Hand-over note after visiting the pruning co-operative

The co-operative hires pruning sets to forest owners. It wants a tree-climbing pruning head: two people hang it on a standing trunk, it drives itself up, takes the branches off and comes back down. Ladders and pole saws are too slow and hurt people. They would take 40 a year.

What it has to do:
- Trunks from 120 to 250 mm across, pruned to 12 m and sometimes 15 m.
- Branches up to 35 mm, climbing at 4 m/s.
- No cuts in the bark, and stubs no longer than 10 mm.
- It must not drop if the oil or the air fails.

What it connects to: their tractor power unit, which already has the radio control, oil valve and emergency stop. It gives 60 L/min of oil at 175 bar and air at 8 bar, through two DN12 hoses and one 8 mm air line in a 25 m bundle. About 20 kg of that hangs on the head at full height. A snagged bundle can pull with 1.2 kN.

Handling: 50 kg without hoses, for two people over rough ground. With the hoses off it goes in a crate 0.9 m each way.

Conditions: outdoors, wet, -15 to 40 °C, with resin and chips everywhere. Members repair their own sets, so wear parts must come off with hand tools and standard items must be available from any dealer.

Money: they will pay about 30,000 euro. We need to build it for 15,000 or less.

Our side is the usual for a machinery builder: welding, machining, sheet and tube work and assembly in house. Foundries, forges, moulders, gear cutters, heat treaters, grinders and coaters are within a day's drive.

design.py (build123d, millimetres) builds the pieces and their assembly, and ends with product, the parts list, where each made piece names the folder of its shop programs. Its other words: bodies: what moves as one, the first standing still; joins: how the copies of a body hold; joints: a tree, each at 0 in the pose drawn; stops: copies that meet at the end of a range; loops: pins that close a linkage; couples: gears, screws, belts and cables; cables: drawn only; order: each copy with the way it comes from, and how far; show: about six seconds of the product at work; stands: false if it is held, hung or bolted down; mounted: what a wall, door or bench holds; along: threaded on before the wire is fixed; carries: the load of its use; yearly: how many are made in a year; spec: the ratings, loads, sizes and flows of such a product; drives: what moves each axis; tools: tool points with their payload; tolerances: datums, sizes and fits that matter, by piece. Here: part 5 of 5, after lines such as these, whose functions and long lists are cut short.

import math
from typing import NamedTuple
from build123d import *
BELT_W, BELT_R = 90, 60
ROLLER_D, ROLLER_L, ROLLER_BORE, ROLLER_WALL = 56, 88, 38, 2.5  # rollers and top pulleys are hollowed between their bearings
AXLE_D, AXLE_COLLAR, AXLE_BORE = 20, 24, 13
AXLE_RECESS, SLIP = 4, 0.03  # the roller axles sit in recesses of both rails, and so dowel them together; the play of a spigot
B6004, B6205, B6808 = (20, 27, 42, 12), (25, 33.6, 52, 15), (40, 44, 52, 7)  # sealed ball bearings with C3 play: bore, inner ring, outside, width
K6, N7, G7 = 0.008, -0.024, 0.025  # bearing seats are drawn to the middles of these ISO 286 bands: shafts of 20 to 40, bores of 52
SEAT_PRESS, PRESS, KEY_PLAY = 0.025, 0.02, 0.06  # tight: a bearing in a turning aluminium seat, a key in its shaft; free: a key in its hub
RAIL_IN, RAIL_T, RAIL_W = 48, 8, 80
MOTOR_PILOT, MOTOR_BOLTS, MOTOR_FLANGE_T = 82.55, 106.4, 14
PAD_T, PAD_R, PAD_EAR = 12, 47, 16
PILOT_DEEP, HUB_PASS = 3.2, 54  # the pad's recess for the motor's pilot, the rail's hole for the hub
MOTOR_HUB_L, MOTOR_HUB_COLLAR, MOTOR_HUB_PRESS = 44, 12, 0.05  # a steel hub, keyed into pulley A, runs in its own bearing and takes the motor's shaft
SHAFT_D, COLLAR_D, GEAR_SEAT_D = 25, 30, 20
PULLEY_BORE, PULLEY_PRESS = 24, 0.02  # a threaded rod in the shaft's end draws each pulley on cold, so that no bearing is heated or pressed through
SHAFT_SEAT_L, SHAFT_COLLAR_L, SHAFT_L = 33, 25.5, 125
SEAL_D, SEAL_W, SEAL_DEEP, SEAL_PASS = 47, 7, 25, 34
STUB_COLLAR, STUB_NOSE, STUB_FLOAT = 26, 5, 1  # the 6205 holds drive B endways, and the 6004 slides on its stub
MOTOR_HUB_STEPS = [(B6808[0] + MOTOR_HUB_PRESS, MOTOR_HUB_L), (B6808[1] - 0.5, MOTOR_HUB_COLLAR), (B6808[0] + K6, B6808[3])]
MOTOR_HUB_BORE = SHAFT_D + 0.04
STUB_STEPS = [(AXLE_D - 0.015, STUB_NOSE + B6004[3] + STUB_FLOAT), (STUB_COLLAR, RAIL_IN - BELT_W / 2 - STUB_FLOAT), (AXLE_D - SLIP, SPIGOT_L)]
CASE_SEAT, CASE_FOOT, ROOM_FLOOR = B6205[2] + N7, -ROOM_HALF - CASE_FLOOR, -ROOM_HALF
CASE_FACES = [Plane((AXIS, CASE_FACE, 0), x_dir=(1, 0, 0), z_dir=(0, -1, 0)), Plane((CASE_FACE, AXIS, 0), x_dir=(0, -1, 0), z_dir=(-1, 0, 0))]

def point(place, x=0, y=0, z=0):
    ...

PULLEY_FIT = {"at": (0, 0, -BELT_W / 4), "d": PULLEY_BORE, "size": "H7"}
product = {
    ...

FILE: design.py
    "tolerances": {
        **{name: {"general": "ISO 2768-mK", "features": [{"at": (0, 0, s * (ROLLER_L - B6004[3]) / 2), "d": B6004[2] - SEAT_PRESS, "size": "H6"} for s in (1, -1)]} for name in ("Support roller", "Tension pulley")},
        "Roller axle": {"features": [{"at": (0, 0, AXLE_RECESS + RAIL_IN + s * (ROLLER_L - B6004[3]) / 2), "d": AXLE_D + K6, "size": "js6"} for s in (1, -1)]},
        "Tension axle": {"features": [{"at": (0, 0, RAIL_IN + s * (ROLLER_L - B6004[3]) / 2), "d": AXLE_D + K6, "size": "js6"} for s in (1, -1)]},
        "Drive pulley": {"features": [{"at": (0, 0, (BELT_W - B6004[3]) / 2), "d": B6004[2] - SEAT_PRESS, "size": "H6"}, PULLEY_FIT]},
        "Motor pulley": {"features": [{"at": (0, 0, BELT_W / 2 - 5), "d": B6808[0], "size": "H7"}, PULLEY_FIT]},
        "Motor hub": {"features": [{"at": (0, 0, 5), "d": MOTOR_HUB_STEPS[0][0], "size": "js6"}, {"at": (0, 0, MOTOR_HUB_L + MOTOR_HUB_COLLAR + 3), "d": B6808[0] + K6, "size": "js6"},
                                   {"at": (0, 0, MOTOR_HUB_L), "d": MOTOR_HUB_BORE, "size": "JS7"}]},
        "Motor pad": {"features": [{"at": (0, 0, PAD_T / 3), "d": B6808[2] + G7, "size": "JS7"}, {"at": (0, 0, PAD_T - PILOT_DEEP / 2), "d": MOTOR_PILOT, "size": "H7", "position": 0.03}]},
        "Stub axle": {"features": [{"at": (0, 0, STUB_NOSE + B6004[3] / 2), "d": STUB_STEPS[0][0], "size": "js6"}]},
        "Drive shaft": {"features": [{"at": (0, 0, SHAFT_SEAT_L + SHAFT_COLLAR_L + B6205[3] / 2), "d": SHAFT_D + K6, "size": "js6"}, {"at": (0, 0, SHAFT_L - 2), "d": PULLEY_BORE + PULLEY_PRESS, "size": "js6"}]},
        "Gear case": {"features": [{"at": point(face.location, z=-depth), "d": d, "size": size} for face in CASE_FACES for depth, d, size in ((B6205[3] / 2, CASE_SEAT, "JS7"), (SEAL_DEEP - 3, SEAL_D, "H8"))]},
        "together": [["Upper arm flange", "Lower arm flange"], ["Upper deck", "Lower deck"], ["Knife bracket floor", "Knife bracket roof"], ["Carrier floor", "Carrier roof"]],
    },
}
